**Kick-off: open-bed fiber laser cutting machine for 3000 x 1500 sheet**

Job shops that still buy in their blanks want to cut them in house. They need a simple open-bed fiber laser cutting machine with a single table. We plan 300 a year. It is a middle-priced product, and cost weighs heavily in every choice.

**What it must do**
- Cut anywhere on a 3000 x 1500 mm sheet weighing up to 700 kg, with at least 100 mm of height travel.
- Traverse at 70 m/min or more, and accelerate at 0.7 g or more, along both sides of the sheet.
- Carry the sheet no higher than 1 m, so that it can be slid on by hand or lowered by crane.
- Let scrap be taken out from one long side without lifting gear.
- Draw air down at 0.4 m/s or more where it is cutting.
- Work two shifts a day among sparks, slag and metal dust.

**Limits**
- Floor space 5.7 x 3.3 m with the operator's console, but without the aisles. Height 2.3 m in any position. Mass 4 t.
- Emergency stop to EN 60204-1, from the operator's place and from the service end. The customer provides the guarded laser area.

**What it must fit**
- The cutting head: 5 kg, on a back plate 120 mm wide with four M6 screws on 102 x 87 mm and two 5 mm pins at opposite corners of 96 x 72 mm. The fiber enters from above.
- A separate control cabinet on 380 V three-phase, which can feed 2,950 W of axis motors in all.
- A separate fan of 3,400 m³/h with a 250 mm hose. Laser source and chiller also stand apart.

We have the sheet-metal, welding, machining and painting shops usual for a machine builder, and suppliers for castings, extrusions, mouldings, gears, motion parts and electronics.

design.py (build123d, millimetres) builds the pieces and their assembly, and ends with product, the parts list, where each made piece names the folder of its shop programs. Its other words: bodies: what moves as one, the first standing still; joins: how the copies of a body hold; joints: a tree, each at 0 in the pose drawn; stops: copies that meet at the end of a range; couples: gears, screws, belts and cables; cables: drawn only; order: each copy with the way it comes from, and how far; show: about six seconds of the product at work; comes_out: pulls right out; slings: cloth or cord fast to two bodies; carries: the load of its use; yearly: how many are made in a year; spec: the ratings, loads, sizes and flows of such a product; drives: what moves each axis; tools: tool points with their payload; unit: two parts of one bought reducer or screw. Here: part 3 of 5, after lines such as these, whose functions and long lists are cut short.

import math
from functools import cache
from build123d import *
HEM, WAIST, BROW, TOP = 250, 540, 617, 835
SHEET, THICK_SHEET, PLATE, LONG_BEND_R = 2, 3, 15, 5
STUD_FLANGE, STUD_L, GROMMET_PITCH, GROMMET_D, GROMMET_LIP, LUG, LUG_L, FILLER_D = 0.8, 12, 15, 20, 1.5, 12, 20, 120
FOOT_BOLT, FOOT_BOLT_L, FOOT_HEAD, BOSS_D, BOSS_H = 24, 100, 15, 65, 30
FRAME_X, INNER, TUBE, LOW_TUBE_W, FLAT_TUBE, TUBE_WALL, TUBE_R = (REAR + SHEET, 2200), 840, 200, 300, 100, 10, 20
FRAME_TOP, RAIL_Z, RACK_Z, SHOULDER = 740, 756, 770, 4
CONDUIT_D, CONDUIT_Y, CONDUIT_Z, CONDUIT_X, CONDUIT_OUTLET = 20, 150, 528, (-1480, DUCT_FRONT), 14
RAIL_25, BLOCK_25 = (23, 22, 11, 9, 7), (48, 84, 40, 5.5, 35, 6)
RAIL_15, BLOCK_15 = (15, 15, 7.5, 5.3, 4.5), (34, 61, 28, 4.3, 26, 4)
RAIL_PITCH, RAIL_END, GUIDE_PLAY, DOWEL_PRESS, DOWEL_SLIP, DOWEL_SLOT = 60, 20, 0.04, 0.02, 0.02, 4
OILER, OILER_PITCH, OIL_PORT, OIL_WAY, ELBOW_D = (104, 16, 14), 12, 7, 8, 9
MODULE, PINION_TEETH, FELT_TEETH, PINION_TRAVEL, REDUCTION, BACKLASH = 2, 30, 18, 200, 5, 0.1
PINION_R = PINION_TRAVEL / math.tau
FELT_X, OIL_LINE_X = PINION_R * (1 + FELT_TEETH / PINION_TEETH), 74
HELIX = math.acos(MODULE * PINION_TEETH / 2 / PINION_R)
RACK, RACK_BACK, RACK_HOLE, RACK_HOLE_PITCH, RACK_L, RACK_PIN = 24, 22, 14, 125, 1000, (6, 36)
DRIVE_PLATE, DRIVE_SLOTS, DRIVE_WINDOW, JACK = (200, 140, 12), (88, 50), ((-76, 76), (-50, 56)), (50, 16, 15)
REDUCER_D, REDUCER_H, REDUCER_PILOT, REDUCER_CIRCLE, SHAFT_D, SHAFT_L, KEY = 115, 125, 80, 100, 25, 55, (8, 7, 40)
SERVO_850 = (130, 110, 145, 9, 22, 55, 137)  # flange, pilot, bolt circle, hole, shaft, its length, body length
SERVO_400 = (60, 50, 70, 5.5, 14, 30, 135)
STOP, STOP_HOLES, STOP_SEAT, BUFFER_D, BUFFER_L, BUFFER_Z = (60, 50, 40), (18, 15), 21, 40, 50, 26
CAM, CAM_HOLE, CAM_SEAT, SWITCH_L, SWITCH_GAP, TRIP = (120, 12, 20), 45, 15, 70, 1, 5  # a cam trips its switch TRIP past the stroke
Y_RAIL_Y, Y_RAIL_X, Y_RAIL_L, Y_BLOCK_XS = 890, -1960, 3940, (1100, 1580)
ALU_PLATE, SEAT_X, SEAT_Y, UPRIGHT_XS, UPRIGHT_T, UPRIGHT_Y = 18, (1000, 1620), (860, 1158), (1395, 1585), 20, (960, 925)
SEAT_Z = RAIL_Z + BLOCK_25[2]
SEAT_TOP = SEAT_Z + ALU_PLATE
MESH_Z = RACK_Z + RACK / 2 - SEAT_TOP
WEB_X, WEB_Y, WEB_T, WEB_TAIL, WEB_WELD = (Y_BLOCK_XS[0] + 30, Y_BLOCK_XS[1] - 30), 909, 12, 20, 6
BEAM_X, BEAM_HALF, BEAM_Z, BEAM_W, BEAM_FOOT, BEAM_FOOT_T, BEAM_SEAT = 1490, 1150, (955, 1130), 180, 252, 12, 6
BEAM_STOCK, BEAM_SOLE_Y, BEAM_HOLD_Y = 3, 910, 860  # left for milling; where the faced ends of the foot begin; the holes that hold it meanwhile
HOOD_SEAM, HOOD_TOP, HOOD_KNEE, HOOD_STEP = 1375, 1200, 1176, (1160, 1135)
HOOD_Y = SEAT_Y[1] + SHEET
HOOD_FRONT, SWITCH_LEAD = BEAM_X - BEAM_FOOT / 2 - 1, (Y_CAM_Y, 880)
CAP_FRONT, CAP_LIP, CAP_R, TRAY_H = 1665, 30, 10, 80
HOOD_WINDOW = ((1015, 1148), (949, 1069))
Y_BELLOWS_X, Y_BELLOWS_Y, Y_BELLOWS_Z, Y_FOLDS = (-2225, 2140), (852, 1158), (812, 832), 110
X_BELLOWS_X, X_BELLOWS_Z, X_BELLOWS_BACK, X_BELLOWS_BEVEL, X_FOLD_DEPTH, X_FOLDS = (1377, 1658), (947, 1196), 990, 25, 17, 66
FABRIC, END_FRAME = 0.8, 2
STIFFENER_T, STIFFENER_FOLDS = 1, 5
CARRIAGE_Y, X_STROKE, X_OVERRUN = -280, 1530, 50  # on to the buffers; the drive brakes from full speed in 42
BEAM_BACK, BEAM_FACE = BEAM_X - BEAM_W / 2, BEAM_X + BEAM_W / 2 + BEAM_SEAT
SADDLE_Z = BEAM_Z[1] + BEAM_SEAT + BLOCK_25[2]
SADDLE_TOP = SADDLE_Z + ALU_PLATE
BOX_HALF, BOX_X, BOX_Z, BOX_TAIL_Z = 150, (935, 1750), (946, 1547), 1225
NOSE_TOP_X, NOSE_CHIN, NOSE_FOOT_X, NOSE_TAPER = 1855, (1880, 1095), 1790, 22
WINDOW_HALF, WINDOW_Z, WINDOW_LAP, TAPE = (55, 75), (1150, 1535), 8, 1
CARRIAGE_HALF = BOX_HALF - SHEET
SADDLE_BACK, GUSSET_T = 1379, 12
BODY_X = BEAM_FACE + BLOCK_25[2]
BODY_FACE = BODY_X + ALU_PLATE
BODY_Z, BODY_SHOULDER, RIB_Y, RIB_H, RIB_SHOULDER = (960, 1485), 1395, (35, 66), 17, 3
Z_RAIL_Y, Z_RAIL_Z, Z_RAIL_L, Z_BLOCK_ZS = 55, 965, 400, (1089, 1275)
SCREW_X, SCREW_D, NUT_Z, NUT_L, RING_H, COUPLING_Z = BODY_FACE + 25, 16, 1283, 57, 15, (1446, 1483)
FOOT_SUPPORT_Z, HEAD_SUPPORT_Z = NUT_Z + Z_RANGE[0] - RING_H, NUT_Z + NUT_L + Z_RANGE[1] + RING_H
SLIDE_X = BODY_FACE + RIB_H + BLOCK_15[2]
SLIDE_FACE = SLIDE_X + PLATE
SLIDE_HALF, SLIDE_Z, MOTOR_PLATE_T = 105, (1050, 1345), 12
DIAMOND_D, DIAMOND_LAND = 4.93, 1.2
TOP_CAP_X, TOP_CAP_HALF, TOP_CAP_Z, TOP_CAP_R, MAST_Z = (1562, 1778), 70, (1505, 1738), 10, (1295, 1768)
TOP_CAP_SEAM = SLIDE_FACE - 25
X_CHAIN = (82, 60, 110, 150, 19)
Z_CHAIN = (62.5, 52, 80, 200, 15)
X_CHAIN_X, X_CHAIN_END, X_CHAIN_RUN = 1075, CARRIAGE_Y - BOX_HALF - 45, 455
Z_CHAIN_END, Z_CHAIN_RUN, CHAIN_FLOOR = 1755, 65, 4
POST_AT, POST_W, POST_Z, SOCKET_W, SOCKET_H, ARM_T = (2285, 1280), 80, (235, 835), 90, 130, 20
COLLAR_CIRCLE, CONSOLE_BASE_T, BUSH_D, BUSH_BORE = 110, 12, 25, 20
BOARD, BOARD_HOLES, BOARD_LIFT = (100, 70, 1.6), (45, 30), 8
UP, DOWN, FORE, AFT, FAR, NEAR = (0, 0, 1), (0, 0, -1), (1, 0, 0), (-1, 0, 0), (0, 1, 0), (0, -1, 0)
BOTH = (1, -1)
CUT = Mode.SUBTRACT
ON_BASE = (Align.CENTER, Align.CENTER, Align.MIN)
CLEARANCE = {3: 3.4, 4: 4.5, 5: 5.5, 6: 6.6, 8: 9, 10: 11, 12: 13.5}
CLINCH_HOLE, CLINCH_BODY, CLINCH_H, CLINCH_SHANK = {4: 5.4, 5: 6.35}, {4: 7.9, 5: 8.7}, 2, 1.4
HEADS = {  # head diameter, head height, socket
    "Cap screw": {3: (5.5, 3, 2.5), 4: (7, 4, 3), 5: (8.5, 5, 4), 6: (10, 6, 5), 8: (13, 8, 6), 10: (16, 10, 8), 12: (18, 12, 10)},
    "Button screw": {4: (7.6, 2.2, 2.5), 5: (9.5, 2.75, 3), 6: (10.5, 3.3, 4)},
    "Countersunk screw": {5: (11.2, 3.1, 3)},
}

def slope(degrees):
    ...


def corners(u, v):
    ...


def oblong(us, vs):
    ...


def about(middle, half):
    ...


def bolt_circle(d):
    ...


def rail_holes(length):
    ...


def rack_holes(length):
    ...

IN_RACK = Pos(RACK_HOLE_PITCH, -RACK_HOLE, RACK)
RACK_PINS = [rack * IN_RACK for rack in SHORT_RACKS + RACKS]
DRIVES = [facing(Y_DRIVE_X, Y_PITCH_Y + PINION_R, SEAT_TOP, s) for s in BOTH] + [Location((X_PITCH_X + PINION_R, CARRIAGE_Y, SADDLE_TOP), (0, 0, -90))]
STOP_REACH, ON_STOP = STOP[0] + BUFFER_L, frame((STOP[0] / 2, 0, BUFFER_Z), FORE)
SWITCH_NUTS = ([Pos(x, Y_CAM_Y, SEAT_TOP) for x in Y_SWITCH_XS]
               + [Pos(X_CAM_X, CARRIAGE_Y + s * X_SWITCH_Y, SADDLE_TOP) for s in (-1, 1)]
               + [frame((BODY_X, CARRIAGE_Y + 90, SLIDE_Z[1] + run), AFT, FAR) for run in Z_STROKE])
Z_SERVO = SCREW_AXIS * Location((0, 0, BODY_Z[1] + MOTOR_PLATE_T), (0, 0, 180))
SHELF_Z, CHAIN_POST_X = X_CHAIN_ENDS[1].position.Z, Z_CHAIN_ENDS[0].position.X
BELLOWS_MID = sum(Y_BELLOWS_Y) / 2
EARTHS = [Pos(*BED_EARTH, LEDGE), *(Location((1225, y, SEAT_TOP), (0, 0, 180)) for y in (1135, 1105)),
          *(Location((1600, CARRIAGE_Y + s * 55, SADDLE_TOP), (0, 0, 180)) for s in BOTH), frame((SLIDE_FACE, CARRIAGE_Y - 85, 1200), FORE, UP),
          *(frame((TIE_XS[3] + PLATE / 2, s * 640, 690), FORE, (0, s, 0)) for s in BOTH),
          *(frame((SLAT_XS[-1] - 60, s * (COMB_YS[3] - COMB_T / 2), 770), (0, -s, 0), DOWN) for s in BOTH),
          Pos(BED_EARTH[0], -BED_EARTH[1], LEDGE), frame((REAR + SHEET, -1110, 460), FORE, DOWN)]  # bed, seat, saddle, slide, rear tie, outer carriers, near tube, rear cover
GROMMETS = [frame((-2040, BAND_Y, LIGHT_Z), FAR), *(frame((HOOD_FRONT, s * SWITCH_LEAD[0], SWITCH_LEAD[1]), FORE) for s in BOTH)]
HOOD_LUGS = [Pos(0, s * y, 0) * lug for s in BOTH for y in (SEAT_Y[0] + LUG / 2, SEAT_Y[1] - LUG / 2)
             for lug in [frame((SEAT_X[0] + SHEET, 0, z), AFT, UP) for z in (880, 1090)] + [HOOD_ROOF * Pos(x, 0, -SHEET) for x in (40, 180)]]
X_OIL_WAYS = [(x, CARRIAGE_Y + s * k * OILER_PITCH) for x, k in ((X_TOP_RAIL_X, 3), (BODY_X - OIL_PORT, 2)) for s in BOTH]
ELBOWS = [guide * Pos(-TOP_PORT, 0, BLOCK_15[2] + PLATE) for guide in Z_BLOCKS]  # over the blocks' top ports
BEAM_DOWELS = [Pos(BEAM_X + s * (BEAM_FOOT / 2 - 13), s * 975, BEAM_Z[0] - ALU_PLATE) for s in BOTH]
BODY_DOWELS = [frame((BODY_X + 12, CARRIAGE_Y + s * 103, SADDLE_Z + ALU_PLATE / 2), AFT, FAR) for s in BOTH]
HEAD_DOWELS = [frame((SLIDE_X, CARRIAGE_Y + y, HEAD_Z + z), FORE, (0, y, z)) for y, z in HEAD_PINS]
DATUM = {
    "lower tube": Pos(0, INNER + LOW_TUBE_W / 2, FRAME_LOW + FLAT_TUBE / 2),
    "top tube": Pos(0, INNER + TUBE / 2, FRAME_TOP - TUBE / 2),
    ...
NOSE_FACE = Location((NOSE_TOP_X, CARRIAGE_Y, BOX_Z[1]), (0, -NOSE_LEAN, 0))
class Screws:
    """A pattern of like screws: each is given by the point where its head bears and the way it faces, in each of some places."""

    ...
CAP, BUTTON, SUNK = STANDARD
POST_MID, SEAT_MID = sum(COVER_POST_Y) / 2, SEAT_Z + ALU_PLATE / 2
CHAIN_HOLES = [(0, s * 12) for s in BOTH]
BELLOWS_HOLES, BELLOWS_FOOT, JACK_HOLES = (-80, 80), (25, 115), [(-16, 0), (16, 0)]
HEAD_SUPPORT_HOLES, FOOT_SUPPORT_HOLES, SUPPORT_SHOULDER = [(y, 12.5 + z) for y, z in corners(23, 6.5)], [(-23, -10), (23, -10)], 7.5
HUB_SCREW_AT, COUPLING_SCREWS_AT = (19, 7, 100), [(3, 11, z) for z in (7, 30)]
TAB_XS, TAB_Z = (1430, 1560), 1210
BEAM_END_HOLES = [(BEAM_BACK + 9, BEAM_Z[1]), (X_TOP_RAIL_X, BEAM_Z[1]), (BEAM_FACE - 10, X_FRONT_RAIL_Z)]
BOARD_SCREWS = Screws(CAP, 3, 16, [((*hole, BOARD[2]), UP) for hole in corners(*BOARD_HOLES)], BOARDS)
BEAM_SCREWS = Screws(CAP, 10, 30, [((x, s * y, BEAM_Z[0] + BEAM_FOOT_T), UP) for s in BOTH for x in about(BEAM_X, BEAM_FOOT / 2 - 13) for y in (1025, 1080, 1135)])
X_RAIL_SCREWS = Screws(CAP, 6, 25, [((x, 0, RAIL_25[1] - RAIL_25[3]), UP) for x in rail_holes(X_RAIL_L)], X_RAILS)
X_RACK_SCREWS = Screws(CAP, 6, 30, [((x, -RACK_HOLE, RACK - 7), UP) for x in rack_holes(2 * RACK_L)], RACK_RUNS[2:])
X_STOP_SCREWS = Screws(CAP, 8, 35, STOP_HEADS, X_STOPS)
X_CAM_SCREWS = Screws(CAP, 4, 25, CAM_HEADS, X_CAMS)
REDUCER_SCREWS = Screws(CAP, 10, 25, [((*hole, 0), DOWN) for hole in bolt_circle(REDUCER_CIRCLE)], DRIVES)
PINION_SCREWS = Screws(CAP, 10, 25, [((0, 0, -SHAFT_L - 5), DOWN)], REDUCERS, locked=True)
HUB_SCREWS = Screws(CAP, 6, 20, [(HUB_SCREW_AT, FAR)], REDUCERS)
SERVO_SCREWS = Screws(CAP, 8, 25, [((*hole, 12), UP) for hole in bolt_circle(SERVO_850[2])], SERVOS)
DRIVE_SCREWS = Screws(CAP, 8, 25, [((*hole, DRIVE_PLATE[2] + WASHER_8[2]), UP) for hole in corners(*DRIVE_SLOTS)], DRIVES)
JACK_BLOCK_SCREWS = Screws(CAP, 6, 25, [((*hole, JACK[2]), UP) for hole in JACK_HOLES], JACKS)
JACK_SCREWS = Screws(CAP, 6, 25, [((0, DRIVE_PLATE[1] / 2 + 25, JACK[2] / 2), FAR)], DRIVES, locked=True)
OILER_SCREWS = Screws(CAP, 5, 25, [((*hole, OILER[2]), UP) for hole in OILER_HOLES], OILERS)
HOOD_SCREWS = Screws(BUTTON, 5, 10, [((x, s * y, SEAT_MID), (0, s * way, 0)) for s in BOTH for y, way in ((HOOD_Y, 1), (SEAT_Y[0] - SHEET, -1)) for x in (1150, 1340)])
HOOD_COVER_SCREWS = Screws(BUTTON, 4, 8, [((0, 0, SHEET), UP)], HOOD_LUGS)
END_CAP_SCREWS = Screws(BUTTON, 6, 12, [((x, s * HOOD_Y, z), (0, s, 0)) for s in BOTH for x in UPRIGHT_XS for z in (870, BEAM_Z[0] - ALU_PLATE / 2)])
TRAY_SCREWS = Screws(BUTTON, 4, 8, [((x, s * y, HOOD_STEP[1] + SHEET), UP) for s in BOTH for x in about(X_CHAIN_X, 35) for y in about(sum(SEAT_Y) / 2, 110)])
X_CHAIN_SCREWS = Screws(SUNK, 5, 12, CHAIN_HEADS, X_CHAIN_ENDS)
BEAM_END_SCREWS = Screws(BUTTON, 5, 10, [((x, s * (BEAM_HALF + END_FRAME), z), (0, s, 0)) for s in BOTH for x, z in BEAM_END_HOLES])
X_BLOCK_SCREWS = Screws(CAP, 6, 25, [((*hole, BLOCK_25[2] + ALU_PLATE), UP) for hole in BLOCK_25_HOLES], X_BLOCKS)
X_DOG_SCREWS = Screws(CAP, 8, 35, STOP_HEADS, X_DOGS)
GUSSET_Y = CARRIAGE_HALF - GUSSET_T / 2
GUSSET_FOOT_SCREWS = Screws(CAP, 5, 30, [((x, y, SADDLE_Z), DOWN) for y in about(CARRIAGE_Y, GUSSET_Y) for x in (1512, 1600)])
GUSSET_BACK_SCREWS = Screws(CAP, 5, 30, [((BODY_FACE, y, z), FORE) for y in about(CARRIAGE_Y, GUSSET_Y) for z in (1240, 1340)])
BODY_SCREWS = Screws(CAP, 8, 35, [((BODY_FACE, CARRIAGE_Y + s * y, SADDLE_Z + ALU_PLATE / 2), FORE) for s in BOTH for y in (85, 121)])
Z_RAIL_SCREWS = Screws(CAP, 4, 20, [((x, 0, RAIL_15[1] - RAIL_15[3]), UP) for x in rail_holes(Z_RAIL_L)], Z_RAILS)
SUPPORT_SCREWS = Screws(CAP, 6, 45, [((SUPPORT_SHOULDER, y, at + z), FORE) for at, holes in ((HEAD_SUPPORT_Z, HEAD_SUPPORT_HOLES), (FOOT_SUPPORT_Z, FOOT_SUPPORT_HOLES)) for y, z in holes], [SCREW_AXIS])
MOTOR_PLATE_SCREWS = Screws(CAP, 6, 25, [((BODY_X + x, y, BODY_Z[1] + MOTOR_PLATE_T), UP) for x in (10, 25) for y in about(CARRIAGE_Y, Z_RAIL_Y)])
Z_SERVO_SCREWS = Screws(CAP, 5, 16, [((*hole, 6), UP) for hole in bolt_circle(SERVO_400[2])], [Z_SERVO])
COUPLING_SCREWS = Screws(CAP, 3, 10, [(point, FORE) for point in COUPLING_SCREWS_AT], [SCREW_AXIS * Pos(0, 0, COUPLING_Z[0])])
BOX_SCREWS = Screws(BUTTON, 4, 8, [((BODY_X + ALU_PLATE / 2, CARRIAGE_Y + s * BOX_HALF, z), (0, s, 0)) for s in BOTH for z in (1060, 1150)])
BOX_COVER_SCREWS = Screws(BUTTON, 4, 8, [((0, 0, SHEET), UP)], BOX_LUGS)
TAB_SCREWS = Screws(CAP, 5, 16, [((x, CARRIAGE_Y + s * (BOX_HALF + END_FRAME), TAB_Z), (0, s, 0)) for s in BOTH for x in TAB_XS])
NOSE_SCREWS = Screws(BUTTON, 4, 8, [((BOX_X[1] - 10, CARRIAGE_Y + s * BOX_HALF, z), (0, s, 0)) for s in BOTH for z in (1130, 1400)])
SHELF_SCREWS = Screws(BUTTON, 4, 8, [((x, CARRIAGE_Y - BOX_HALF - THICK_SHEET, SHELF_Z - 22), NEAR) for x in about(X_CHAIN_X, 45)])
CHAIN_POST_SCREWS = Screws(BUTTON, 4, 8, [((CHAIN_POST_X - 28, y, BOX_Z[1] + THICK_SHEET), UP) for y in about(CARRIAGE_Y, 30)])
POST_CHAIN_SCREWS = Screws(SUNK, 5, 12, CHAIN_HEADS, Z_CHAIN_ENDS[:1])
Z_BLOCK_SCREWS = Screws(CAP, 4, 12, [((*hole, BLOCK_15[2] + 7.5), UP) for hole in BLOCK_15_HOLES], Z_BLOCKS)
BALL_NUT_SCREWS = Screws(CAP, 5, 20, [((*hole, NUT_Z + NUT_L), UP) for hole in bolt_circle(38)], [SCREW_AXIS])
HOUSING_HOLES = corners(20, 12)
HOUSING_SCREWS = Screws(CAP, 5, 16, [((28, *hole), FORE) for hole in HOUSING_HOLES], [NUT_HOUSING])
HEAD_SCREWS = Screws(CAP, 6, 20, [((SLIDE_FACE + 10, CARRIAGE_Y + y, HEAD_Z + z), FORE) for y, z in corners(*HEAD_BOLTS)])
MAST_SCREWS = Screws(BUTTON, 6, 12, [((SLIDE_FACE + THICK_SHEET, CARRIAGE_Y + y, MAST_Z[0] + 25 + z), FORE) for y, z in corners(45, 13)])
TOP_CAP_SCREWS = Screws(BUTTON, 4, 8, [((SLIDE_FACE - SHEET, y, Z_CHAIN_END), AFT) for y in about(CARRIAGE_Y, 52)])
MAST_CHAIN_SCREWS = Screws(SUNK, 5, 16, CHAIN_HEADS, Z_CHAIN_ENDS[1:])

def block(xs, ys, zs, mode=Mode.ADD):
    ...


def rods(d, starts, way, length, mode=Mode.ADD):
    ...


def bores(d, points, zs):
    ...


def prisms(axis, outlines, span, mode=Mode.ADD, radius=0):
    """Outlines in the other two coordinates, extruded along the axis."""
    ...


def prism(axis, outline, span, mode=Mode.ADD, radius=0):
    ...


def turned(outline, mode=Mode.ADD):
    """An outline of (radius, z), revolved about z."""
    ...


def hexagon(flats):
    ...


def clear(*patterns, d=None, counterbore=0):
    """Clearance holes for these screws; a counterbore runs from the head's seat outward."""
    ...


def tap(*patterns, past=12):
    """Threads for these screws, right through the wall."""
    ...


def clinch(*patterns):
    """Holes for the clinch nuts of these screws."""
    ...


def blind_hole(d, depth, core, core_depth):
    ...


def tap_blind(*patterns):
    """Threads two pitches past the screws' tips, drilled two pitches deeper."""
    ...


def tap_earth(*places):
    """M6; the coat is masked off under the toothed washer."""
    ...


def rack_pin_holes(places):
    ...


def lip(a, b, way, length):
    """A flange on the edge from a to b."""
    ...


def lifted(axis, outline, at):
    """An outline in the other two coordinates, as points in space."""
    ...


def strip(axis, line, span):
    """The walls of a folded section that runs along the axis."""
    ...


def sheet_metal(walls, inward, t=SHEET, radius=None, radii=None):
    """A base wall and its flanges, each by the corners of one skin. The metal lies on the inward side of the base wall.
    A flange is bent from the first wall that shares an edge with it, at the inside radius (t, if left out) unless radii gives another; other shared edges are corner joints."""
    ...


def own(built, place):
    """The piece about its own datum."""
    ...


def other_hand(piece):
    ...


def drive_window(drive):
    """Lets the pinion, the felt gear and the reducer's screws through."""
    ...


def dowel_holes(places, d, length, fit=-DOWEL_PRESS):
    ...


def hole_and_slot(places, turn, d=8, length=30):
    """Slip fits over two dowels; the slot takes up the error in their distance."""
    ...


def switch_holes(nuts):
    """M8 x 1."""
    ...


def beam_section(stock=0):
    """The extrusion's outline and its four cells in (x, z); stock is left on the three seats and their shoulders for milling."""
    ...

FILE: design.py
def make_beam():
    """It drops over a dowel in each seat: a reamed hole at the far end, a slot at the near one."""
    outline, cells = beam_section()
    with BuildPart() as p:
        prism("Y", outline, about(0, BEAM_HALF))
        prisms("Y", cells, about(0, BEAM_HALF), CUT)
        prisms("Z", [oblong(about(BEAM_X, BEAM_FOOT / 2), (s * BEAM_SOLE_Y, s * BEAM_HALF)) for s in BOTH], (BEAM_Z[0] - BEAM_STOCK, BEAM_Z[0]), CUT)
        bores(CLEARANCE[6], [(x, s * BEAM_HOLD_Y) for s in BOTH for x in about(BEAM_X, BEAM_FOOT / 2 - 13)], about(BEAM_Z[0], BEAM_FOOT_T))
        clear(BEAM_SCREWS)
        tap(X_STOP_SCREWS, X_CAM_SCREWS, past=3)
        tap_blind(X_RAIL_SCREWS, X_RACK_SCREWS, BEAM_END_SCREWS)
        rack_pin_holes(RACK_PINS)
        hole_and_slot(BEAM_DOWELS, 90)
    return own(p, DATUM["beam"])


def make_drive_plate():
    """Centres the reducer on its pilot; the slots let the jack screw set the mesh."""
    length, width, t = DRIVE_PLATE
    with BuildPart() as p:
        with BuildSketch():
            RectangleRounded(length, width, 8)
            with Locations(*corners(*DRIVE_SLOTS)):
                SlotCenterToCenter(6, CLEARANCE[8], rotation=90, mode=CUT)
        extrude(amount=t)
        turned([(0, 0), (REDUCER_PILOT / 2, 0), (REDUCER_PILOT / 2, t - 0.5), (REDUCER_PILOT / 2 + 0.5, t), (0, t)], CUT)
        bores(CLEARANCE[10], bolt_circle(REDUCER_CIRCLE), (0, t))
        bores(8, [(FELT_X, 0)], (0, t))
        bores(12, [(OIL_LINE_X - 2.5, 0)], (0, t))
    return p.part


def make_jack_block():
    with BuildPart() as p:
        Box(*JACK, align=ON_BASE)
        bores(CLEARANCE[6], JACK_HOLES, (0, JACK[2]))
        rods(JACK_SCREWS.d, [(0, -JACK[1] / 2, JACK[2] / 2)], FAR, JACK[1], CUT)
    return p.part


def make_stop_block():
    """Carries a buffer, or strikes one."""
    stud_hole = blind_hole(8, 18, 6.8, 21)
    with BuildPart() as p:
        Box(*STOP, align=ON_BASE)
        with Locations(*lifted("Z", corners(*STOP_HOLES), STOP[2])):
            CounterBoreHole(CLEARANCE[8] / 2, 7, STOP[2] - STOP_SEAT)
        add(ON_STOP * stud_hole, mode=CUT)
    return p.part


def make_switch_cam():
    """Keeps its limit switch tripped all the way into the buffer."""
    with BuildPart() as p:
        Box(*CAM, align=ON_BASE)
        with Locations(*((s * CAM_HOLE, 0, CAM[2]) for s in BOTH)):
            CounterBoreHole(CLEARANCE[4] / 2, 4, CAM[2] - CAM_SEAT)
    return p.part


def hood_outline(front):
    rise = (HOOD_TOP - HOOD_KNEE) * (front - HOOD_STEP[0]) / (HOOD_SEAM - HOOD_STEP[0])
    return [(SEAT_X[0], HOOD_STEP[1]), HOOD_STEP, (HOOD_STEP[0], HOOD_KNEE), (front, HOOD_KNEE + rise)]


def hood_plate(front, ys, low):
    prism("Y", [(SEAT_X[0], low), *hood_outline(front), (front, low)], ys)


def make_hood_side():
    """The service door: it comes off from the aisle for work on the drive, the jack screw and the switches."""
    with BuildPart() as p:
        hood_plate(HOOD_SEAM - 1, (SEAT_Y[1], HOOD_Y), TOP + 1)
    return own(p, DATUM["hood side"])


def make_hood_sill():
    """Holds the hood to the seat below the door."""
    with BuildPart() as p:
        block((SEAT_X[0], HOOD_SEAM - 1), (SEAT_Y[1], HOOD_Y), (SEAT_Z + 1, TOP))
        clear(HOOD_SCREWS)
    return own(p, DATUM["hood side"])


def make_hood_inner_side():
    """Reaches down to the bed, and keeps fingers and sparks from the pinion."""
    with BuildPart() as p:
        hood_plate(HOOD_FRONT, (SEAT_Y[0] - SHEET, SEAT_Y[0]), FRAME_TOP + 6)
        clear(HOOD_SCREWS)
    return own(p, DATUM["hood inner side"])


def make_cover_lug():
    with BuildPart() as p:
        block(about(0, LUG_L / 2), about(0, LUG / 2), (-LUG, 0))
        bores(HOOD_COVER_SCREWS.d, [(0, 0)], (-LUG, 0))
    return p.part


def make_hood_front():
    """Comes down astride the seat's web and its welds."""
    roof, half = hood_outline(HOOD_FRONT - SHEET)[-1][1], WEB_T / 2 + 2
    notch = [(half + WEB_WELD + 2, SEAT_TOP), (half, SEAT_TOP + WEB_WELD + 2), (half, BEAM_Z[0] - ALU_PLATE / 2 + 2)]
    with BuildPart() as p:
        block((HOOD_FRONT - SHEET, HOOD_FRONT), SEAT_Y, (SEAT_TOP + 1, roof - SHEET))
        prism("X", [(WEB_Y + s * y, z) for s in BOTH for y, z in notch[::s]], about(HOOD_FRONT, SHEET), CUT)
        rods(GROMMET_D, [GROMMETS[1].position], AFT, SHEET, CUT)
    return own(p, DATUM["hood front"])


def make_hood_wrap():
    with BuildPart() as p:
        sheet_metal(strip("Y", [(SEAT_X[0], SEAT_TOP + 1), *hood_outline(HOOD_SEAM - 1)], SEAT_Y), FORE)
        prism("Z", oblong(*HOOD_WINDOW), about(HOOD_STEP[1], SHEET), CUT, 10)
        clinch(TRAY_SCREWS)
        with Locations(*HOOD_LUGS):
            Cylinder(2.5, 4 * SHEET, mode=CUT)
    return own(p, DATUM["hood wrap"])


@cache
def make_far_end_cap():
    face = lifted("Y", oblong((HOOD_SEAM + 1, CAP_FRONT), (TOP + 1, HOOD_TOP)), HOOD_Y)
    with BuildPart() as p:
        sheet_metal([face, lip(*face[1:3], NEAR, CAP_LIP), lip(*face[2:], NEAR, CAP_LIP)], NEAR, radii={1: CAP_R - SHEET})
        block((CAP_FRONT - CAP_R, CAP_FRONT), about(HOOD_Y, CAP_LIP), (HOOD_TOP - SHEET, HOOD_TOP), CUT)
        clear(END_CAP_SCREWS, d=7)
    return own(p, DATUM["end cap"])


def make_near_end_cap():
    return other_hand(make_far_end_cap())


def make_chain_tray():
    back, (front, floor) = SEAT_X[0], HOOD_STEP
    with BuildPart() as p:
        sheet_metal(strip("Y", [(back, floor + TRAY_H), (back, floor), (front - 1, floor), (front - 1, floor + TRAY_H)], about(0, HOOD_Y)), FORE, radius=LONG_BEND_R)
        prisms("Z", [[(x, s * y) for x, y in oblong(*HOOD_WINDOW)] for s in BOTH], about(floor, SHEET), CUT, 10)
        clear(TRAY_SCREWS, X_CHAIN_SCREWS, d=5.5)
    return own(p, DATUM["tray"])


# Carriage
def make_saddle():
    pin_hole = blind_hole(8 - DOWEL_PRESS, 30.5, 7.8, 31)
    with BuildPart() as p:
        block((SADDLE_BACK, BODY_X), about(CARRIAGE_Y, CARRIAGE_HALF), (SADDLE_Z, SADDLE_TOP))
        drive_window(DRIVES[2])
        clear(X_BLOCK_SCREWS, GUSSET_FOOT_SCREWS)
        tap(DRIVE_SCREWS, JACK_BLOCK_SCREWS, X_DOG_SCREWS)
        tap_blind(BODY_SCREWS)
        add([place * Rot(180, 0, 0) * pin_hole for place in BODY_DOWELS], mode=CUT)
        switch_holes(SWITCH_NUTS[2:4])
        tap_earth(*EARTHS[3:5])
        bores(OIL_WAY, X_OIL_WAYS, (SADDLE_Z, SADDLE_TOP))
    return own(p, DATUM["saddle"])


def make_gusset():
    toe, top = TAB_XS[0] - 20, BODY_SHOULDER
    with BuildPart() as p:
        prism("Y", [(toe, SADDLE_TOP), (BODY_X, SADDLE_TOP), (BODY_X, top), (BODY_X - 25, top), (toe, TAB_Z + 15)], about(CARRIAGE_Y + GUSSET_Y, GUSSET_T / 2))
        tap(TAB_SCREWS)
        tap_blind(GUSSET_FOOT_SCREWS, GUSSET_BACK_SCREWS)
    return own(p, DATUM["gusset"])


def make_z_body():
    """Two ribs carry the rails, each against a shoulder; the ball screw lies between them. The top cap comes down over the neck.
    A reamed hole and a slot take the saddle's two dowels."""
    with BuildPart() as p:
        block((BODY_X, BODY_FACE), about(CARRIAGE_Y, CARRIAGE_HALF), BODY_Z)
        prisms("X", [oblong([CARRIAGE_Y + s * y for y in (RIB_Y[1], 2 * CARRIAGE_HALF)], (BODY_SHOULDER, BOX_Z[1])) for s in BOTH], (BODY_X, BODY_FACE), CUT, 10)
        prisms("X", [oblong([CARRIAGE_Y + s * y for y in RIB_Y], BODY_Z) for s in BOTH], (BODY_FACE, BODY_FACE + RIB_H))
        prisms("X", [oblong([CARRIAGE_Y + s * y for y in (RIB_Y[0], Z_RAIL_Y - RAIL_15[0] / 2)], BODY_Z) for s in BOTH], (BODY_FACE, BODY_FACE + RIB_H + RIB_SHOULDER))
        clear(X_BLOCK_SCREWS, GUSSET_BACK_SCREWS, BODY_SCREWS)
        tap(SUPPORT_SCREWS)
        tap_blind(Z_RAIL_SCREWS, MOTOR_PLATE_SCREWS, BOX_SCREWS, BOARD_SCREWS, OILER_SCREWS)
        hole_and_slot(BODY_DOWELS, 0)
        switch_holes(SWITCH_NUTS[4:])
    return own(p, DATUM["body"])

def make_z_motor_plate():
    """For a servo with a 60 flange: pilot 50, four M5 on a circle of 70."""
    with BuildPart() as p:
        prism("Z", oblong((BODY_X, SLIDE_FACE - 2), about(CARRIAGE_Y, RIB_Y[1])), (BODY_Z[1], BODY_Z[1] + MOTOR_PLATE_T), radius=4)
        with Locations(Z_SERVO):
            CounterSinkHole(SERVO_400[1] / 2, SERVO_400[1] / 2 + 0.5, MOTOR_PLATE_T, 90)
        clear(MOTOR_PLATE_SCREWS)
        tap(Z_SERVO_SCREWS)
    return own(p, DATUM["motor plate"])


def box_side():
    """Straddles the beam."""
    (back, front), (low, high) = BOX_X, BOX_Z
    return [(back, high), (front, high), (front, low), (BODY_X, low), (BODY_X, SADDLE_Z + 1), (BEAM_BACK - 4, SADDLE_Z + 1), (BEAM_BACK - 4, X_BELLOWS_BACK),
            (X_BELLOWS_X[0], X_BELLOWS_BACK), (X_BELLOWS_X[0], BOX_TAIL_Z), (back, BOX_TAIL_Z)]


def make_z_box_side():
    """Comes off for work on the X drive, the board and the Z coupling."""
    with BuildPart() as p:
        prism("Y", box_side(), (CARRIAGE_Y + CARRIAGE_HALF, CARRIAGE_Y + BOX_HALF))
        clear(BOX_SCREWS, BOX_COVER_SCREWS, TAB_SCREWS, NOSE_SCREWS, d=5.5)
    return own(p, DATUM["box"])


def make_z_box():
    """Lid, near side and back."""
    front, high, near = BOX_X[1], BOX_Z[1], CARRIAGE_Y - BOX_HALF
    lid = lifted("Z", oblong(BOX_X, (near, CARRIAGE_Y + CARRIAGE_HALF)), high)
    with BuildPart() as p:
        sheet_metal([lid, lifted("Y", box_side(), near), lip(lid[3], lid[0], DOWN, high - BOX_TAIL_Z)], DOWN)
        prisms("Z", [oblong((TOP_CAP_X[0] - 3, front + 20), about(CARRIAGE_Y, TOP_CAP_HALF + 3)),
                     oblong((CHAIN_POST_X - 1, CHAIN_POST_X + Z_CHAIN[1] + 10), about(CARRIAGE_Y, Z_CHAIN[2] / 2 + 8))], (high - SHEET, high), CUT, 4)
        prism("Y", oblong(about(X_CHAIN_X, X_CHAIN[2] / 2), (SHELF_Z + 5, SHELF_Z + X_CHAIN[1] + 5)), (near, near + SHEET), CUT, 8)
        clear(BOX_SCREWS, TAB_SCREWS, NOSE_SCREWS, d=5.5)
        clinch(SHELF_SCREWS, CHAIN_POST_SCREWS)
    return own(p, DATUM["box"])


def nose_point(x, z, side):
    return x, CARRIAGE_Y + side * (CARRIAGE_HALF - (x - BOX_X[1] - 2) * slope(NOSE_TAPER)), z


def make_z_nose():
    """The front cover: a leaning face, two tapered cheeks, a lip under the chin, and tongues that go inside the box."""
    root, (low, high) = BOX_X[1] + 2, BOX_Z
    cheek = [(NOSE_TOP_X, high), NOSE_CHIN, (NOSE_FOOT_X, low), (root, low), (root, high - 5), (root, high)]
    far, near = ([nose_point(x, z, s) for x, z in cheek] for s in BOTH)
    chin, under = [(x, y - s * 12, z) for (x, y, z), s in zip((far[1], near[1]), BOTH)], Vector(NOSE_FOOT_X - NOSE_CHIN[0], 0, low - NOSE_CHIN[1]).normalized()
    with BuildPart() as p:
        sheet_metal([far[:2] + chin + near[1::-1], far, near, lip(*far[3:5], AFT, 24), lip(*near[3:5], AFT, 24), lip(*chin, under, 20)], AFT, radii={1: 6, 2: 6})
        add(NOSE_FACE * pane(-WINDOW_LAP, (-SHEET, 0)), mode=CUT)
        clinch(NOSE_SCREWS)
    return own(p, DATUM["box"])


def make_z_nose_lid():
    root, tip, top = BOX_X[1] + 3, NOSE_TOP_X - SHEET - 0.05, BOX_Z[1] - 0.5
    inset = SHEET / math.cos(math.radians(NOSE_TAPER))
    outline = [(x, nose_point(x, top, s)[1] - s * inset) for x, s in ((root, -1), (tip, -1), (tip, 1), (root, 1))]
    with BuildPart() as p:
        prism("Z", outline, (top - SHEET, top))
        fillet(p.edges().filter_by(Axis.Z).group_by(Axis.X)[-1], 7)
        prism("Z", oblong((BOX_X[1] - 20, TOP_CAP_X[1] + 3), about(CARRIAGE_Y, TOP_CAP_HALF + 3)), (top - SHEET, top), CUT, TOP_CAP_R)
    return own(p, DATUM["box"])


@cache
def pane(margin, xs):
    (narrow, wide), (low, high) = WINDOW_HALF, (z - BOX_Z[1] for z in WINDOW_Z)
    with BuildPart() as p:
        prism("X", [(-narrow - margin, low - margin), (narrow + margin, low - margin), (wide + margin, high + margin), (-wide - margin, high + margin)], xs, radius=16 + margin)
    return p.part


def make_z_window():
    return pane(0, (0, THICK_SHEET))


def make_window_tape():
    outer, inner = pane(0, (0, TAPE)), pane(-WINDOW_LAP, (0, TAPE))
    with BuildPart() as p:
        add(outer)
        add(inner, mode=CUT)
    return p.part


def make_chain_shelf():
    root, tip = CARRIAGE_Y - BOX_HALF, X_CHAIN_END - 25
    xs, under = about(X_CHAIN_X, X_CHAIN[2] / 2 + 10), SHELF_Z - THICK_SHEET
    shelf = lifted("Z", oblong(xs, (tip, root - THICK_SHEET)), under)
    cheek = [(tip, under), (root - THICK_SHEET, under), (root - THICK_SHEET, under + 80), (tip, under + 25)]
    with BuildPart() as p:
        sheet_metal([shelf, lifted("X", cheek, xs[0]), lifted("X", cheek, xs[1]), lip(*shelf[2:], DOWN, 30)], UP, THICK_SHEET)
        clear(SHELF_SCREWS, X_CHAIN_SCREWS)
    return own(p, DATUM["shelf"])


def make_chain_post():
    lid = BOX_Z[1]
    with BuildPart() as p:
        sheet_metal(strip("Y", [(CHAIN_POST_X - 40, lid), (CHAIN_POST_X, lid), (CHAIN_POST_X, lid + 42)], about(CARRIAGE_Y, Z_CHAIN[2] / 2)), UP, THICK_SHEET)
        clear(CHAIN_POST_SCREWS, POST_CHAIN_SCREWS)
    return own(p, DATUM["chain post"])


# Slide
def make_z_slide():
    with BuildPart() as p:
        prism("X", oblong(about(CARRIAGE_Y, SLIDE_HALF), SLIDE_Z), (SLIDE_X, SLIDE_FACE), radius=6)
        clear(Z_BLOCK_SCREWS, counterbore=8)
        clear(HOUSING_SCREWS, counterbore=10)
        tap(HEAD_SCREWS, MAST_SCREWS, OILER_SCREWS)
        tap_earth(EARTHS[5])
        rods(5, [elbow.position for elbow in ELBOWS], AFT, PLATE, CUT)
        dowel_holes(HEAD_DOWELS, 5, PLATE)
    return own(p, DATUM["slide"])


def make_mast():
    """Carries the cap and the moving end of the upper chain."""
    near, far = about(CARRIAGE_Y, TOP_CAP_HALF - SHEET - 0.5)
    with BuildPart() as p:
        sheet_metal(strip("Z", [(SLIDE_FACE + 30, near), (SLIDE_FACE, near), (SLIDE_FACE, far), (SLIDE_FACE + 30, far)], MAST_Z), FAR, THICK_SHEET)
        clear(MAST_SCREWS, MAST_CHAIN_SCREWS)
        clinch(TOP_CAP_SCREWS)
    return own(p, DATUM["mast"])


def make_top_cap():
    (back, front), (low, high) = TOP_CAP_X, TOP_CAP_Z
    brow = [(front, low), (front, MAST_Z[1]), (SLIDE_FACE, MAST_Z[1]), (TOP_CAP_SEAM, high)]
    near, far = lifted("Y", brow + [(back, high), (back, low)], CARRIAGE_Y - TOP_CAP_HALF), lifted("Y", brow + [(TOP_CAP_SEAM, low)], CARRIAGE_Y + TOP_CAP_HALF)
    with BuildPart() as p:
        sheet_metal([near[:2] + far[1::-1], near, far], AFT, radii={1: TOP_CAP_R, 2: TOP_CAP_R})
    return own(p, DATUM["mast"])


def make_top_cap_back():
    back, high, lug = TOP_CAP_X[0], TOP_CAP_Z[1], SLIDE_FACE - SHEET
    (near, inner), far = about(CARRIAGE_Y, TOP_CAP_HALF - SHEET), CARRIAGE_Y + TOP_CAP_HALF
    wall = lifted("X", oblong((near, far), TOP_CAP_Z), back)
    roof = lifted("Z", [(back, near), (back, far), (TOP_CAP_SEAM, far), (TOP_CAP_SEAM, inner - 0.2), (lug, inner - 0.2), (lug, near)], high)
    with BuildPart() as p:
        sheet_metal([wall, roof, lip(*wall[1:3], FORE, TOP_CAP_SEAM - back), lip(*roof[4:], UP, MAST_Z[1] - 3 - high)], FORE)
        clear(TOP_CAP_SCREWS, MAST_CHAIN_SCREWS)
    return own(p, DATUM["mast"])


def make_junction_board():
    with BuildPart() as p:
        Box(*BOARD, align=ON_BASE)
        bores(3.2, corners(*BOARD_HOLES), (0, BOARD[2]))
    return p.part


# Bought: fasteners
@cache
def make_screw(kind, d, length):
    head, high, socket = HEADS[kind][d]
    r, lead = head / 2, min(0.12 * d, 0.6)
    crown = {CAP: [(d / 2, 0), (r, 0), (r, 0.9 * high), (0.9 * r, high), (0, high)],
             BUTTON: [(d / 2, 0), (r, 0), (0.93 * r, 0.4 * high), (0.55 * r, high), (0, high)],
             SUNK: [(d / 2, -high), (r, 0), (0, 0)]}[kind]
    with BuildPart() as p:
        turned([(0, -length), (d / 2 - lead, -length), (d / 2, lead - length), *crown])
        prism("Z", hexagon(socket), (crown[-1][1] - 0.55 * high, crown[-1][1]), CUT)
    return p.part


def screws(name):
    size, places = Screws.stock[name]
    return [place * make_screw(*size) for place in places]


def make_nut(d, flats, high):
    with BuildPart() as p:
        prism("Z", hexagon(flats), (0, high))
        bores(d, [(0, 0)], (0, high))
    return p.part


def make_clinch_nut(d):
    body, shank = CLINCH_BODY[d] / 2, CLINCH_HOLE[d] / 2
    with BuildPart() as p:
        turned([(d / 2, -CLINCH_H), (body, -CLINCH_H), (body, 0), (shank, 0), (shank, CLINCH_SHANK), (d / 2, CLINCH_SHANK)])
    return p.part


def make_grommet():
    """Pushed in from outside; its tapered lip snaps out behind the sheet."""
    hole, rim, bore = GROMMET_D / 2, GROMMET_D / 2 + GROMMET_LIP, 5.5
    with BuildPart() as p:
        turned([(bore, GROMMET_LIP), (bore, -SHEET - 3), (hole - 1, -SHEET - 3), (hole + 0.8, -SHEET), (hole, -SHEET), (hole, 0), (rim, 0), (rim, GROMMET_LIP)])
    return p.part


def make_edge_grommet(length, width, radius, t):
    """Lines an opening in a wall of thickness t."""
    with BuildPart() as p:
        for out, zs, mode in ((0, (-t, 0), Mode.ADD), (GROMMET_LIP, (0, GROMMET_LIP), Mode.ADD), (GROMMET_LIP, (-t - GROMMET_LIP, -t), Mode.ADD), (-GROMMET_LIP, (-t - GROMMET_LIP, GROMMET_LIP), CUT)):
            prism("Z", corners(length / 2 + out, width / 2 + out), zs, mode, radius + out)
    return p.part


def make_cable_bush():
    hole, bore = BUSH_D / 2 + 0.02, BUSH_BORE / 2
    with BuildPart() as p:
        turned([(bore, -ARM_T), (hole, -ARM_T), (hole, 0), (hole + 3, 0), (hole + 3, 2), (bore, 2)])
    return p.part


def make_conduit_end(bore):
    """Stretched over the sawn end."""
    r = CONDUIT_D / 2 - 0.3
    with BuildPart() as p:
        turned([(bore / 2, 0), (r, 0), (r, -12), (r + 2, -12), (r + 2, 2), (bore / 2, 2)])
    return p.part


def make_cable_clip():
    r = BUSH_BORE / 2 + 1
    with BuildPart() as p:
        block((-7, 2 * r), about(0, 7), (0, 1))
        rods(2 * r, [(2 * r, -7, r + 0.5)], FAR, 14)
        rods(BUSH_BORE, [(2 * r, -7, r + 0.5)], FAR, 14, CUT)
        bores(CLEARANCE[6], [(0, 0)], (0, 1))
    return p.part


def make_spring_pin():
    d, length = RACK_PIN
    with BuildPart() as p:
        turned([(d / 4, 0), (d / 2 + 0.02, 0), (d / 2 + 0.02, 1 - length), (d / 2 - 0.4, -length), (d / 4, -length)])
        block((0, d), about(0, 0.3), (-length, 0), CUT)
    return p.part


def make_ring(outer, bore, high):
    with BuildPart() as p:
        turned(oblong((bore / 2, outer / 2), (0, high)))
    return p.part


def make_dowel(d, length):
    with BuildPart() as p:
        Cylinder(d / 2, length, align=ON_BASE)
        chamfer(p.edges().filter_by(GeomType.CIRCLE), d / 10)
    return p.part


def make_diamond_pin(length, seated):
    """Its end is relieved toward the other pin, and takes up 0.15 either way in their distance."""
    pin = make_dowel(5, length)
    with BuildPart() as p:
        add(pin)
        turned(oblong((DIAMOND_D / 2, 3), (seated, length)), CUT)
        prisms("Z", [oblong((s * DIAMOND_LAND / 2, s * 3), about(0, 3)) for s in BOTH], (seated, length), CUT)
    return p.part


def make_levelling_bolt():
    with BuildPart() as p:
        prism("Z", hexagon(36), (0, FOOT_HEAD))
        rods(FOOT_BOLT, [(0, 0, 0)], DOWN, FOOT_BOLT_L)
    return p.part


def make_weld_stud(d, flange):
    with BuildPart() as p:
        turned([(0, 0), (flange / 2, 0), (flange / 2, STUD_FLANGE), (d / 2, STUD_FLANGE), (d / 2, STUD_L), (0, STUD_L)])
    return p.part


def make_earth_lug():
    with BuildPart() as p:
        Cylinder(6, 1, align=ON_BASE)
        block((0, 20), about(0, 3), (0, 1))
        rods(6, [(11, 0, 3.5)], FORE, 10)
        bores(6.4, [(0, 0)], (0, 1))
    return p.part


def make_circlip():
    with BuildPart() as p:
        turned(oblong((4.8, 6.6), (0, 1)))
        block((0, 7), about(0, 1), (0, 1), CUT)
    return p.part


# Bought: guides and drives
def rail_section(rail, play=0):
    half, high, groove = rail[0] / 2 + play, rail[1], rail[0] / 8
    side = [(half, 0), (half, 0.3 * high), (half - groove, 0.3 * high + groove), (half - groove, 0.8 * high - groove), (half, 0.8 * high), (half, high + play)]
    return side + [(-y, z) for y, z in side[::-1]]


def make_rail(rail, length):
    _, high, counterbore, depth, hole = rail
    with BuildPart() as p:
        prism("X", rail_section(rail), (0, length))
        with Locations(*((x, 0, high) for x in rail_holes(length))):
            CounterBoreHole(hole / 2, counterbore / 2, depth, high)
    return p.part


def make_guide_block(rail, sizes, thread_depth):
    width, length, high, gap, pitch, thread = sizes
    with BuildPart() as p:
        block(about(0, 0.35 * length), about(0, width / 2), (gap, high))
        block(about(0, length / 2), about(0, width / 2 - 1), (gap, high - 1))
        prism("X", rail_section(rail, GUIDE_PLAY), about(0, length), CUT)
        bores(thread, corners(pitch / 2, pitch / 2), (high - thread_depth, high))
    return p.part


def make_rack(length):
    """The pitch line is the x axis, and the teeth point to +y."""
    pitch, skew, flank = PINION_TRAVEL / PINION_TEETH, math.tan(HELIX), slope(20) / math.cos(HELIX)
    gap = [(s * (pitch / 4 + y * flank), y) for s, y in ((-1, -1.25 * MODULE), (1, -1.25 * MODULE), (1, 1.25 * MODULE), (-1, 1.25 * MODULE))]
    with BuildPart() as p:
        block((0, length), (-RACK_BACK, MODULE), (0, RACK))
        with BuildSketch(Plane.XY.offset(-1)):
            with Locations(*((k * pitch - (RACK / 2 + 1) * skew, 0) for k in range(-1, round(length / pitch) + 2))):
                Polygon(*gap, align=None)
        extrude(amount=(RACK + 2) / math.cos(HELIX), dir=(math.sin(HELIX), 0, math.cos(HELIX)), mode=CUT)
        with Locations(*((x, -RACK_HOLE, RACK) for x in rack_holes(length))):
            CounterBoreHole(3.5, 5.5, 7, RACK)
        rack_pin_holes([IN_RACK])
    return p.part


def helical_teeth(teeth, width, hand, first, backlash):
    """Involute teeth about z, at the height of the mesh; one tooth points to the angle first there."""
    r = PINION_R * teeth / PINION_TEETH
    base = r * math.cos(math.atan(slope(20) / math.cos(HELIX)))
    involute = lambda at: math.tan(a := math.acos(min(base / at, 1))) - a
    twist = hand * width * math.tan(HELIX) / r
    flank = [(at, math.pi / 2 / teeth - backlash / 2 / r + involute(r) - involute(at)) for at in (r - 1.25 * MODULE, r - 0.6 * MODULE, r + 0.2 * MODULE, r + MODULE)]
    tooth = [(at, -half) for at, half in flank] + flank[::-1]
    outline = [(at * math.cos(a := math.radians(first) - twist / 2 + k * math.tau / teeth + half), at * math.sin(a), MESH_Z - width / 2) for k in range(teeth) for at, half in tooth]
    add(Solid.extrude_linear_with_rotation(Face(Wire.make_polygon(outline)), (0, 0, MESH_Z - width / 2), (0, 0, width), math.degrees(twist)))


def make_pinion():
    low, shoulder = DRIVE_PLATE[2] - SHAFT_L - 1, DRIVE_PLATE[2] - 5
    with BuildPart() as p:
        helical_teeth(PINION_TEETH, 2 * (MESH_Z - low), 1, -90, BACKLASH)
        rods(45, [(0, 0, MESH_Z)], UP, shoulder - MESH_Z)
        bores(SHAFT_D, [(0, 0)], (low, shoulder))
        block((0, SHAFT_D / 2 + 3.3), about(0, KEY[0] / 2), (low, shoulder), CUT)  # DIN 6885
    return p.part


def make_felt_gear():
    with BuildPart() as p:
        helical_teeth(FELT_TEETH, 20, -1, 180, 2 * BACKLASH)
        bores(10.1, [(0, 0)], about(MESH_Z, 10))
    return p.part


def make_felt_axle():
    low, high = about(MESH_Z, 10.2)
    with BuildPart() as p:
        turned([(0, low - 3), (8, low - 3), (8, low), (5, low), (5, high), (7, high), (7, 0), (4, 0), (4, 10), (0, 10)])
        prism("Z", hexagon(15), (-8, 0))
    return p.part


def clamp_hole(head, way, d):
    """Counterbore, clearance hole as far as the slit, and thread."""
    way = Vector(way)
    rods(HEADS[CAP][d][0] + 0.5, [head], way, 5 * d, CUT)
    rods(CLEARANCE[d], [head], -way, way.dot(Vector(head)), CUT)
    rods(d, [head], -way, 6 * d, CUT)


def make_reducer():
    flange, pilot, circle = SERVO_850[:3]
    with BuildPart() as p:
        turned([(0, -4), (REDUCER_PILOT / 2 - 0.01, -4), (REDUCER_PILOT / 2 - 0.01, 0), (REDUCER_D / 2, 0), (REDUCER_D / 2, REDUCER_H), (0, REDUCER_H)])
        prism("Z", corners(flange / 2, flange / 2), (REDUCER_H - 45, REDUCER_H), radius=10)
        turned([(0, -4), (17.53, -4), (17.53, 20), (40, 20), (40, 60), (20.03, 60), (20.03, 83), (30, 83), (30, REDUCER_H - 8), (pilot / 2, REDUCER_H - 8), (pilot / 2, REDUCER_H), (0, REDUCER_H)], CUT)
        rods(12, [HUB_SCREW_AT], FAR, flange, CUT)
        bores(REDUCER_SCREWS.d, bolt_circle(REDUCER_CIRCLE), (0, 16))
        bores(SERVO_SCREWS.d, bolt_circle(circle), (REDUCER_H - 16, REDUCER_H))
    return p.part


def key_shape(mode):
    with BuildSketch(Plane.YZ.offset(SHAFT_D / 2 - 4)) as sketch:
        with Locations((0, 5 + KEY[2] / 2 - SHAFT_L)):
            SlotOverall(KEY[2], KEY[0], rotation=90)
    extrude(sketch.sketch, KEY[1], mode=mode)


def make_reducer_output():
    """Planet carrier and keyed shaft."""
    with BuildPart() as p:
        turned([(0, -SHAFT_L), (SHAFT_D / 2, -SHAFT_L), (SHAFT_D / 2, -5), (17.5, -5), (17.5, 20.05), (39, 20.05), (39, 59.95), (0, 59.95)])
        key_shape(Mode.ADD)
        bores(PINION_SCREWS.d, [(0, 0)], (-SHAFT_L, 24 - SHAFT_L))
    return p.part


def make_reducer_input():
    """Sun shaft and clamping hub."""
    with BuildPart() as p:
        rods(40, [(0, 0, 60)], UP, REDUCER_H - 70)
        rods(56, [(0, 0, 85)], UP, REDUCER_H - 95)
        bores(SERVO_850[4], [(0, 0)], (REDUCER_H - SERVO_850[5] - 2, REDUCER_H))
        block((0, 28), about(0, 1), (85, REDUCER_H), CUT)
        clamp_hole(HUB_SCREW_AT, FAR, HUB_SCREWS.d)
    return p.part


def servo_sockets(servo):
    """Where the power and the encoder plug end."""
    flange, length = servo[0], servo[6]
    return [(flange / 2 + 22, 0, length * 0.55), (flange / 2 + 22, 0, length - 14)]


def make_servo(servo, flange_t):
    flange, pilot, circle, hole, shaft, _, length = servo
    half, cut = flange / 2, circle / math.sqrt(2) - flange / 2 - 1.4 * hole
    body = [(half, -cut), (half, cut), (cut, half), (-cut, half), (-half, cut), (-half, -cut), (-cut, -half), (cut, -half)]
    with BuildPart() as p:
        prism("Z", corners(half, half), (0, flange_t), radius=hole)
        prism("Z", body, (0, length - 28))
        rods(0.75 * flange, [(0, 0, 0)], UP, length)
        rods(pilot - 0.02, [(0, 0, 0)], DOWN, flange_t / 2)
        for (x, _, z), d in zip(servo_sockets(servo), (0.25 * flange, 0.18 * flange)):
            rods(d, [(0, 0, z)], FORE, x)
        turned([(0, -flange_t), (shaft / 2 + 0.03, -flange_t), (shaft / 2 + 0.03, 20), (0.3 * flange, 20), (0.3 * flange, length - 45), (0, length - 45)], CUT)
        bores(hole, bolt_circle(circle), (0, flange_t))
    return p.part


def make_servo_rotor(servo):
    flange, _, _, _, shaft, reach, length = servo
    with BuildPart() as p:
        turned([(0, -reach), (shaft / 2, -reach), (shaft / 2, 20.05), (0.3 * flange - 0.5, 20.05), (0.3 * flange - 0.5, length - 45.05), (0, length - 45.05)])
    return p.part


def make_ball_screw():
    foot, head, tip = FOOT_SUPPORT_Z, HEAD_SUPPORT_Z, COUPLING_Z[0] + 16
    with BuildPart() as p:
        turned([(0, foot - 16), (5, foot - 16), (5, foot - 9.1), (4.8, foot - 9.1), (4.8, foot - 8), (5, foot - 8), (5, foot),
                (SCREW_D / 2, foot), (SCREW_D / 2, head), (6, head), (6, tip - 18), (5, tip - 18), (5, tip), (0, tip)])
    return own(p, Pos(0, 0, foot))


def make_ball_nut():
    with BuildPart() as p:
        turned([(SCREW_D / 2 + 0.03, 0), (13.99, 0), (13.99, NUT_L - 10), (24, NUT_L - 10), (24, NUT_L), (SCREW_D / 2 + 0.03, NUT_L)])
        block(about(0, 19.5), about(0, 24), (0, NUT_L), Mode.INTERSECT)
        bores(CLEARANCE[5], bolt_circle(38), (NUT_L - 10, NUT_L))
    return p.part


def make_nut_housing():
    with BuildPart() as p:
        Box(40, 52, 40)
        Hole(14)
        bores(BALL_NUT_SCREWS.d, bolt_circle(38), (8, 20))
        rods(HOUSING_SCREWS.d, [(20, *hole) for hole in HOUSING_HOLES], AFT, 10, CUT)
    return p.part


def make_screw_support(zs, holes):
    with BuildPart() as p:
        block((-25, SUPPORT_SHOULDER), about(0, 30), zs)
        block((0, 18), about(0, 17), zs)
        bores(19.06, [(0, 0)], zs)
        rods(CLEARANCE[6], [(-25, *hole) for hole in holes], FORE, 25 + SUPPORT_SHOULDER, CUT)
    return p.part


def make_coupling():
    length = COUPLING_Z[1] - COUPLING_Z[0]
    with BuildPart() as p:
        turned([(5, 0), (16, 0), (16, 14), (14, 14), (14, length - 14), (16, length - 14), (16, length), (7, length), (7, length / 2), (5, length / 2)])
        for head in COUPLING_SCREWS_AT:
            block(about(0, 0.5), (0, 16), about(head[2], 7), CUT)
            clamp_hole(head, FORE, COUPLING_SCREWS.d)
    return p.part


def make_buffer():
    with BuildPart() as p:
        turned([(0, -15), (4, -15), (4, 0), (BUFFER_D / 2, 0), (BUFFER_D / 2, BUFFER_L - 5), (BUFFER_D / 2 - 3, BUFFER_L), (0, BUFFER_L)])
    return p.part


def make_limit_switch():
    with BuildPart() as p:
        Cylinder(4, SWITCH_L, align=ON_BASE)
    return p.part


# Bought: bellows and chains
def fold_places(span, folds):
    return [span[0] + (span[1] - span[0]) * k / (2 * folds) for k in range(2 * folds + 1)]


def stiffener_outline():
    """Rides astride the rail, and with a leg on each shoulder of the top tube; it clears rack, cams and stops."""
    (inner, outer), (low, high), edge, facet = Y_BELLOWS_Y, Y_BELLOWS_Z, INNER + TUBE, TUBE_R * (1 - slope(22.5))
    (near, far), head, arch, leg = about(Y_RAIL_Y, RAIL_25[0] / 2 + 1), RAIL_Z + RAIL_25[1], SEAT_Z + 1, edge - TUBE_R - 1
    return [(inner, high), (inner, FRAME_TOP), (inner + 12, FRAME_TOP), (inner + 12, RACK_Z), (near, RACK_Z), (near, head), (far, head), (far, RACK_Z), (far + 15, RACK_Z), (far + 15, arch),
            (leg, arch), (leg, FRAME_TOP), (edge - facet, FRAME_TOP), (edge, FRAME_TOP - facet), (edge, arch), (outer, low), (outer, high)]


def make_y_bellows(length):
    """Flat pleats between two end frames, carried by PVC stiffeners."""
    low, high = (z - SEAT_MID for z in Y_BELLOWS_Z)
    ys, xs = [y - BELLOWS_MID for y in Y_BELLOWS_Y], fold_places((END_FRAME, length - END_FRAME), Y_FOLDS)
    skin = FABRIC * math.hypot(1, (high - low) * Y_FOLDS / length)
    pleats = [(x, high if k % 2 else low + skin) for k, x in enumerate(xs)]
    with BuildPart() as stiffener:
        prism("X", [(y - BELLOWS_MID, min(z - SEAT_MID, high - skin / 2)) for y, z in stiffener_outline()], about(0, STIFFENER_T / 2))
    with BuildPart() as p:
        prism("Y", pleats + [(x, z - skin) for x, z in pleats[::-1]], ys)
        add([Pos(x, 0, 0) * stiffener.part for x in xs[STIFFENER_FOLDS::2 * STIFFENER_FOLDS]])
        for x in (0, length - END_FRAME):
            block((x, x + END_FRAME), ys, (-8, low + skin))
            rods(CLEARANCE[5], [(x, y, 0) for y in BELLOWS_HOLES], FORE, END_FRAME, CUT)
    return p.part


def x_fold(inset):
    """The line of a fold round the back, top and front of the beam."""
    (back, front), (low, high), bevel = X_BELLOWS_X, X_BELLOWS_Z, X_BELLOWS_BEVEL - 0.6 * inset
    back, front, high = back + inset, front - inset, high - inset
    return [(back, X_BELLOWS_BACK), (back, high), (front - bevel, high), (front, high - bevel), (front, low)]


def make_x_bellows(side):
    inner, outer = CARRIAGE_Y + side * BOX_HALF, side * BEAM_HALF
    ys = fold_places((inner + side * END_FRAME, outer), X_FOLDS)
    skin = FABRIC * math.hypot(1, X_FOLD_DEPTH / (ys[1] - ys[0])) / 2
    insets = [(0, X_FOLD_DEPTH - skin)[k % 2 == 0] for k in range(len(ys))]
    with BuildPart() as p:
        add(Solid.make_loft([Wire.make_polygon(lifted("Y", x_fold(inset) + x_fold(inset + skin)[::-1], y)) for y, inset in zip(ys, insets)], ruled=True))
        prisms("Y", [x_fold(0) + x_fold(X_FOLD_DEPTH + 1)[::-1]] + [oblong(about(x, 12), (X_BELLOWS_Z[1] - 1, TAB_Z + 8)) for x in TAB_XS], (inner, ys[0]))
        prism("Y", x_fold(0), (outer, outer + side * END_FRAME))
        rods(CLEARANCE[5], [(x, inner, TAB_Z) for x in TAB_XS] + [(x, outer, z) for x, z in BEAM_END_HOLES], (0, side, 0), END_FRAME, CUT)
        block((BEAM_BACK, BODY_X), about(outer, END_FRAME), (X_BELLOWS_Z[0], BEAM_Z[0] + 1), CUT)
    return own(p, DATUM["beam"])


def chain_point(chain, run, along, out=0):
    """The point so far along a chain from its moving pin, and so far outside its pitch line, with its heading."""
    radius = chain[3]
    turn = min(max((along - run) / radius, 0), math.pi)
    x = min(along, run) - max(along - run - math.pi * radius, 0)
    return Vector(x + (radius + out) * math.sin(turn), 0, (radius + out) * math.cos(turn) - radius), Vector(math.cos(turn), 0, -math.sin(turn))


def make_chain(chain, run):
    pitch, high, width, _, links = chain
    pins = [chain_point(chain, run, k * pitch)[0] for k in range(links + 1)]
    band = 8

    def on_links(us, vs):
        outlines = []
        for a, b in zip(pins, pins[1:]):
            up = (b - a).cross(Vector(FAR)).normalized()
            outlines.append([((point := a + (b - a) * u + up * v).X, point.Z) for u, v in oblong(us, vs)])
        return outlines

    with BuildPart() as p:
        for s in BOTH:
            prisms("Y", on_links((0.01, 0.99), about(0, high / 2)), (s * (width / 2 - band), s * width / 2))
            rods(high - 1, [pin + (0, s * (width / 2 - band), 0) for pin in pins], (0, s, 0), band - 1)
            rods(0.4 * high, [pin + (0, s * (width / 2 - 3), 0) for pin in pins], (0, s, 0), 3, CUT)
        for s, gap in ((1, 0.02), (-1, 0.12)):  # the covers; the end links leave room for the driver
            vs = s * (high / 2 - 1.5), s * (high / 2 - 5)
            prisms("Y", on_links((gap, 1 - gap), vs)[1:-1] + on_links((0.2, 0.8), vs)[::links - 1], about(0, width / 2 - band))
    return p.part


def make_chain_end(chain):
    """With the strain relief comb that the fiber, the cables and the hoses are tied to."""
    _, high, width, _, _ = chain
    comb, teeth = high / 2 + CHAIN_FLOOR - 14, [s * y for s in BOTH for y in range(6, width // 2 - 9, 12)]
    with BuildPart() as p:
        prism("Y", [(-20, 0), (25, 0), (25, high / 2), (5, 0.8 * high), (-20, 0.8 * high)], about(0, width / 2 + 3))
        fillet(p.edges().filter_by(Axis.X).group_by(Axis.Z)[0], CHAIN_FLOOR)
        block(about(0, 25), about(0, width / 2), (CHAIN_FLOOR, high), CUT)
        for y in teeth:
            prism("Y", [(20, 0), (25, 0), (25, comb - 4), (40, comb - 4), (40, comb), (20, comb)], about(y, 2))
        with Locations(*((*hole, CHAIN_FLOOR) for hole in CHAIN_HOLES)):
            CounterSinkHole(CLEARANCE[5] / 2, HEADS[SUNK][5][0] / 2, CHAIN_FLOOR, 90)
    return p.part
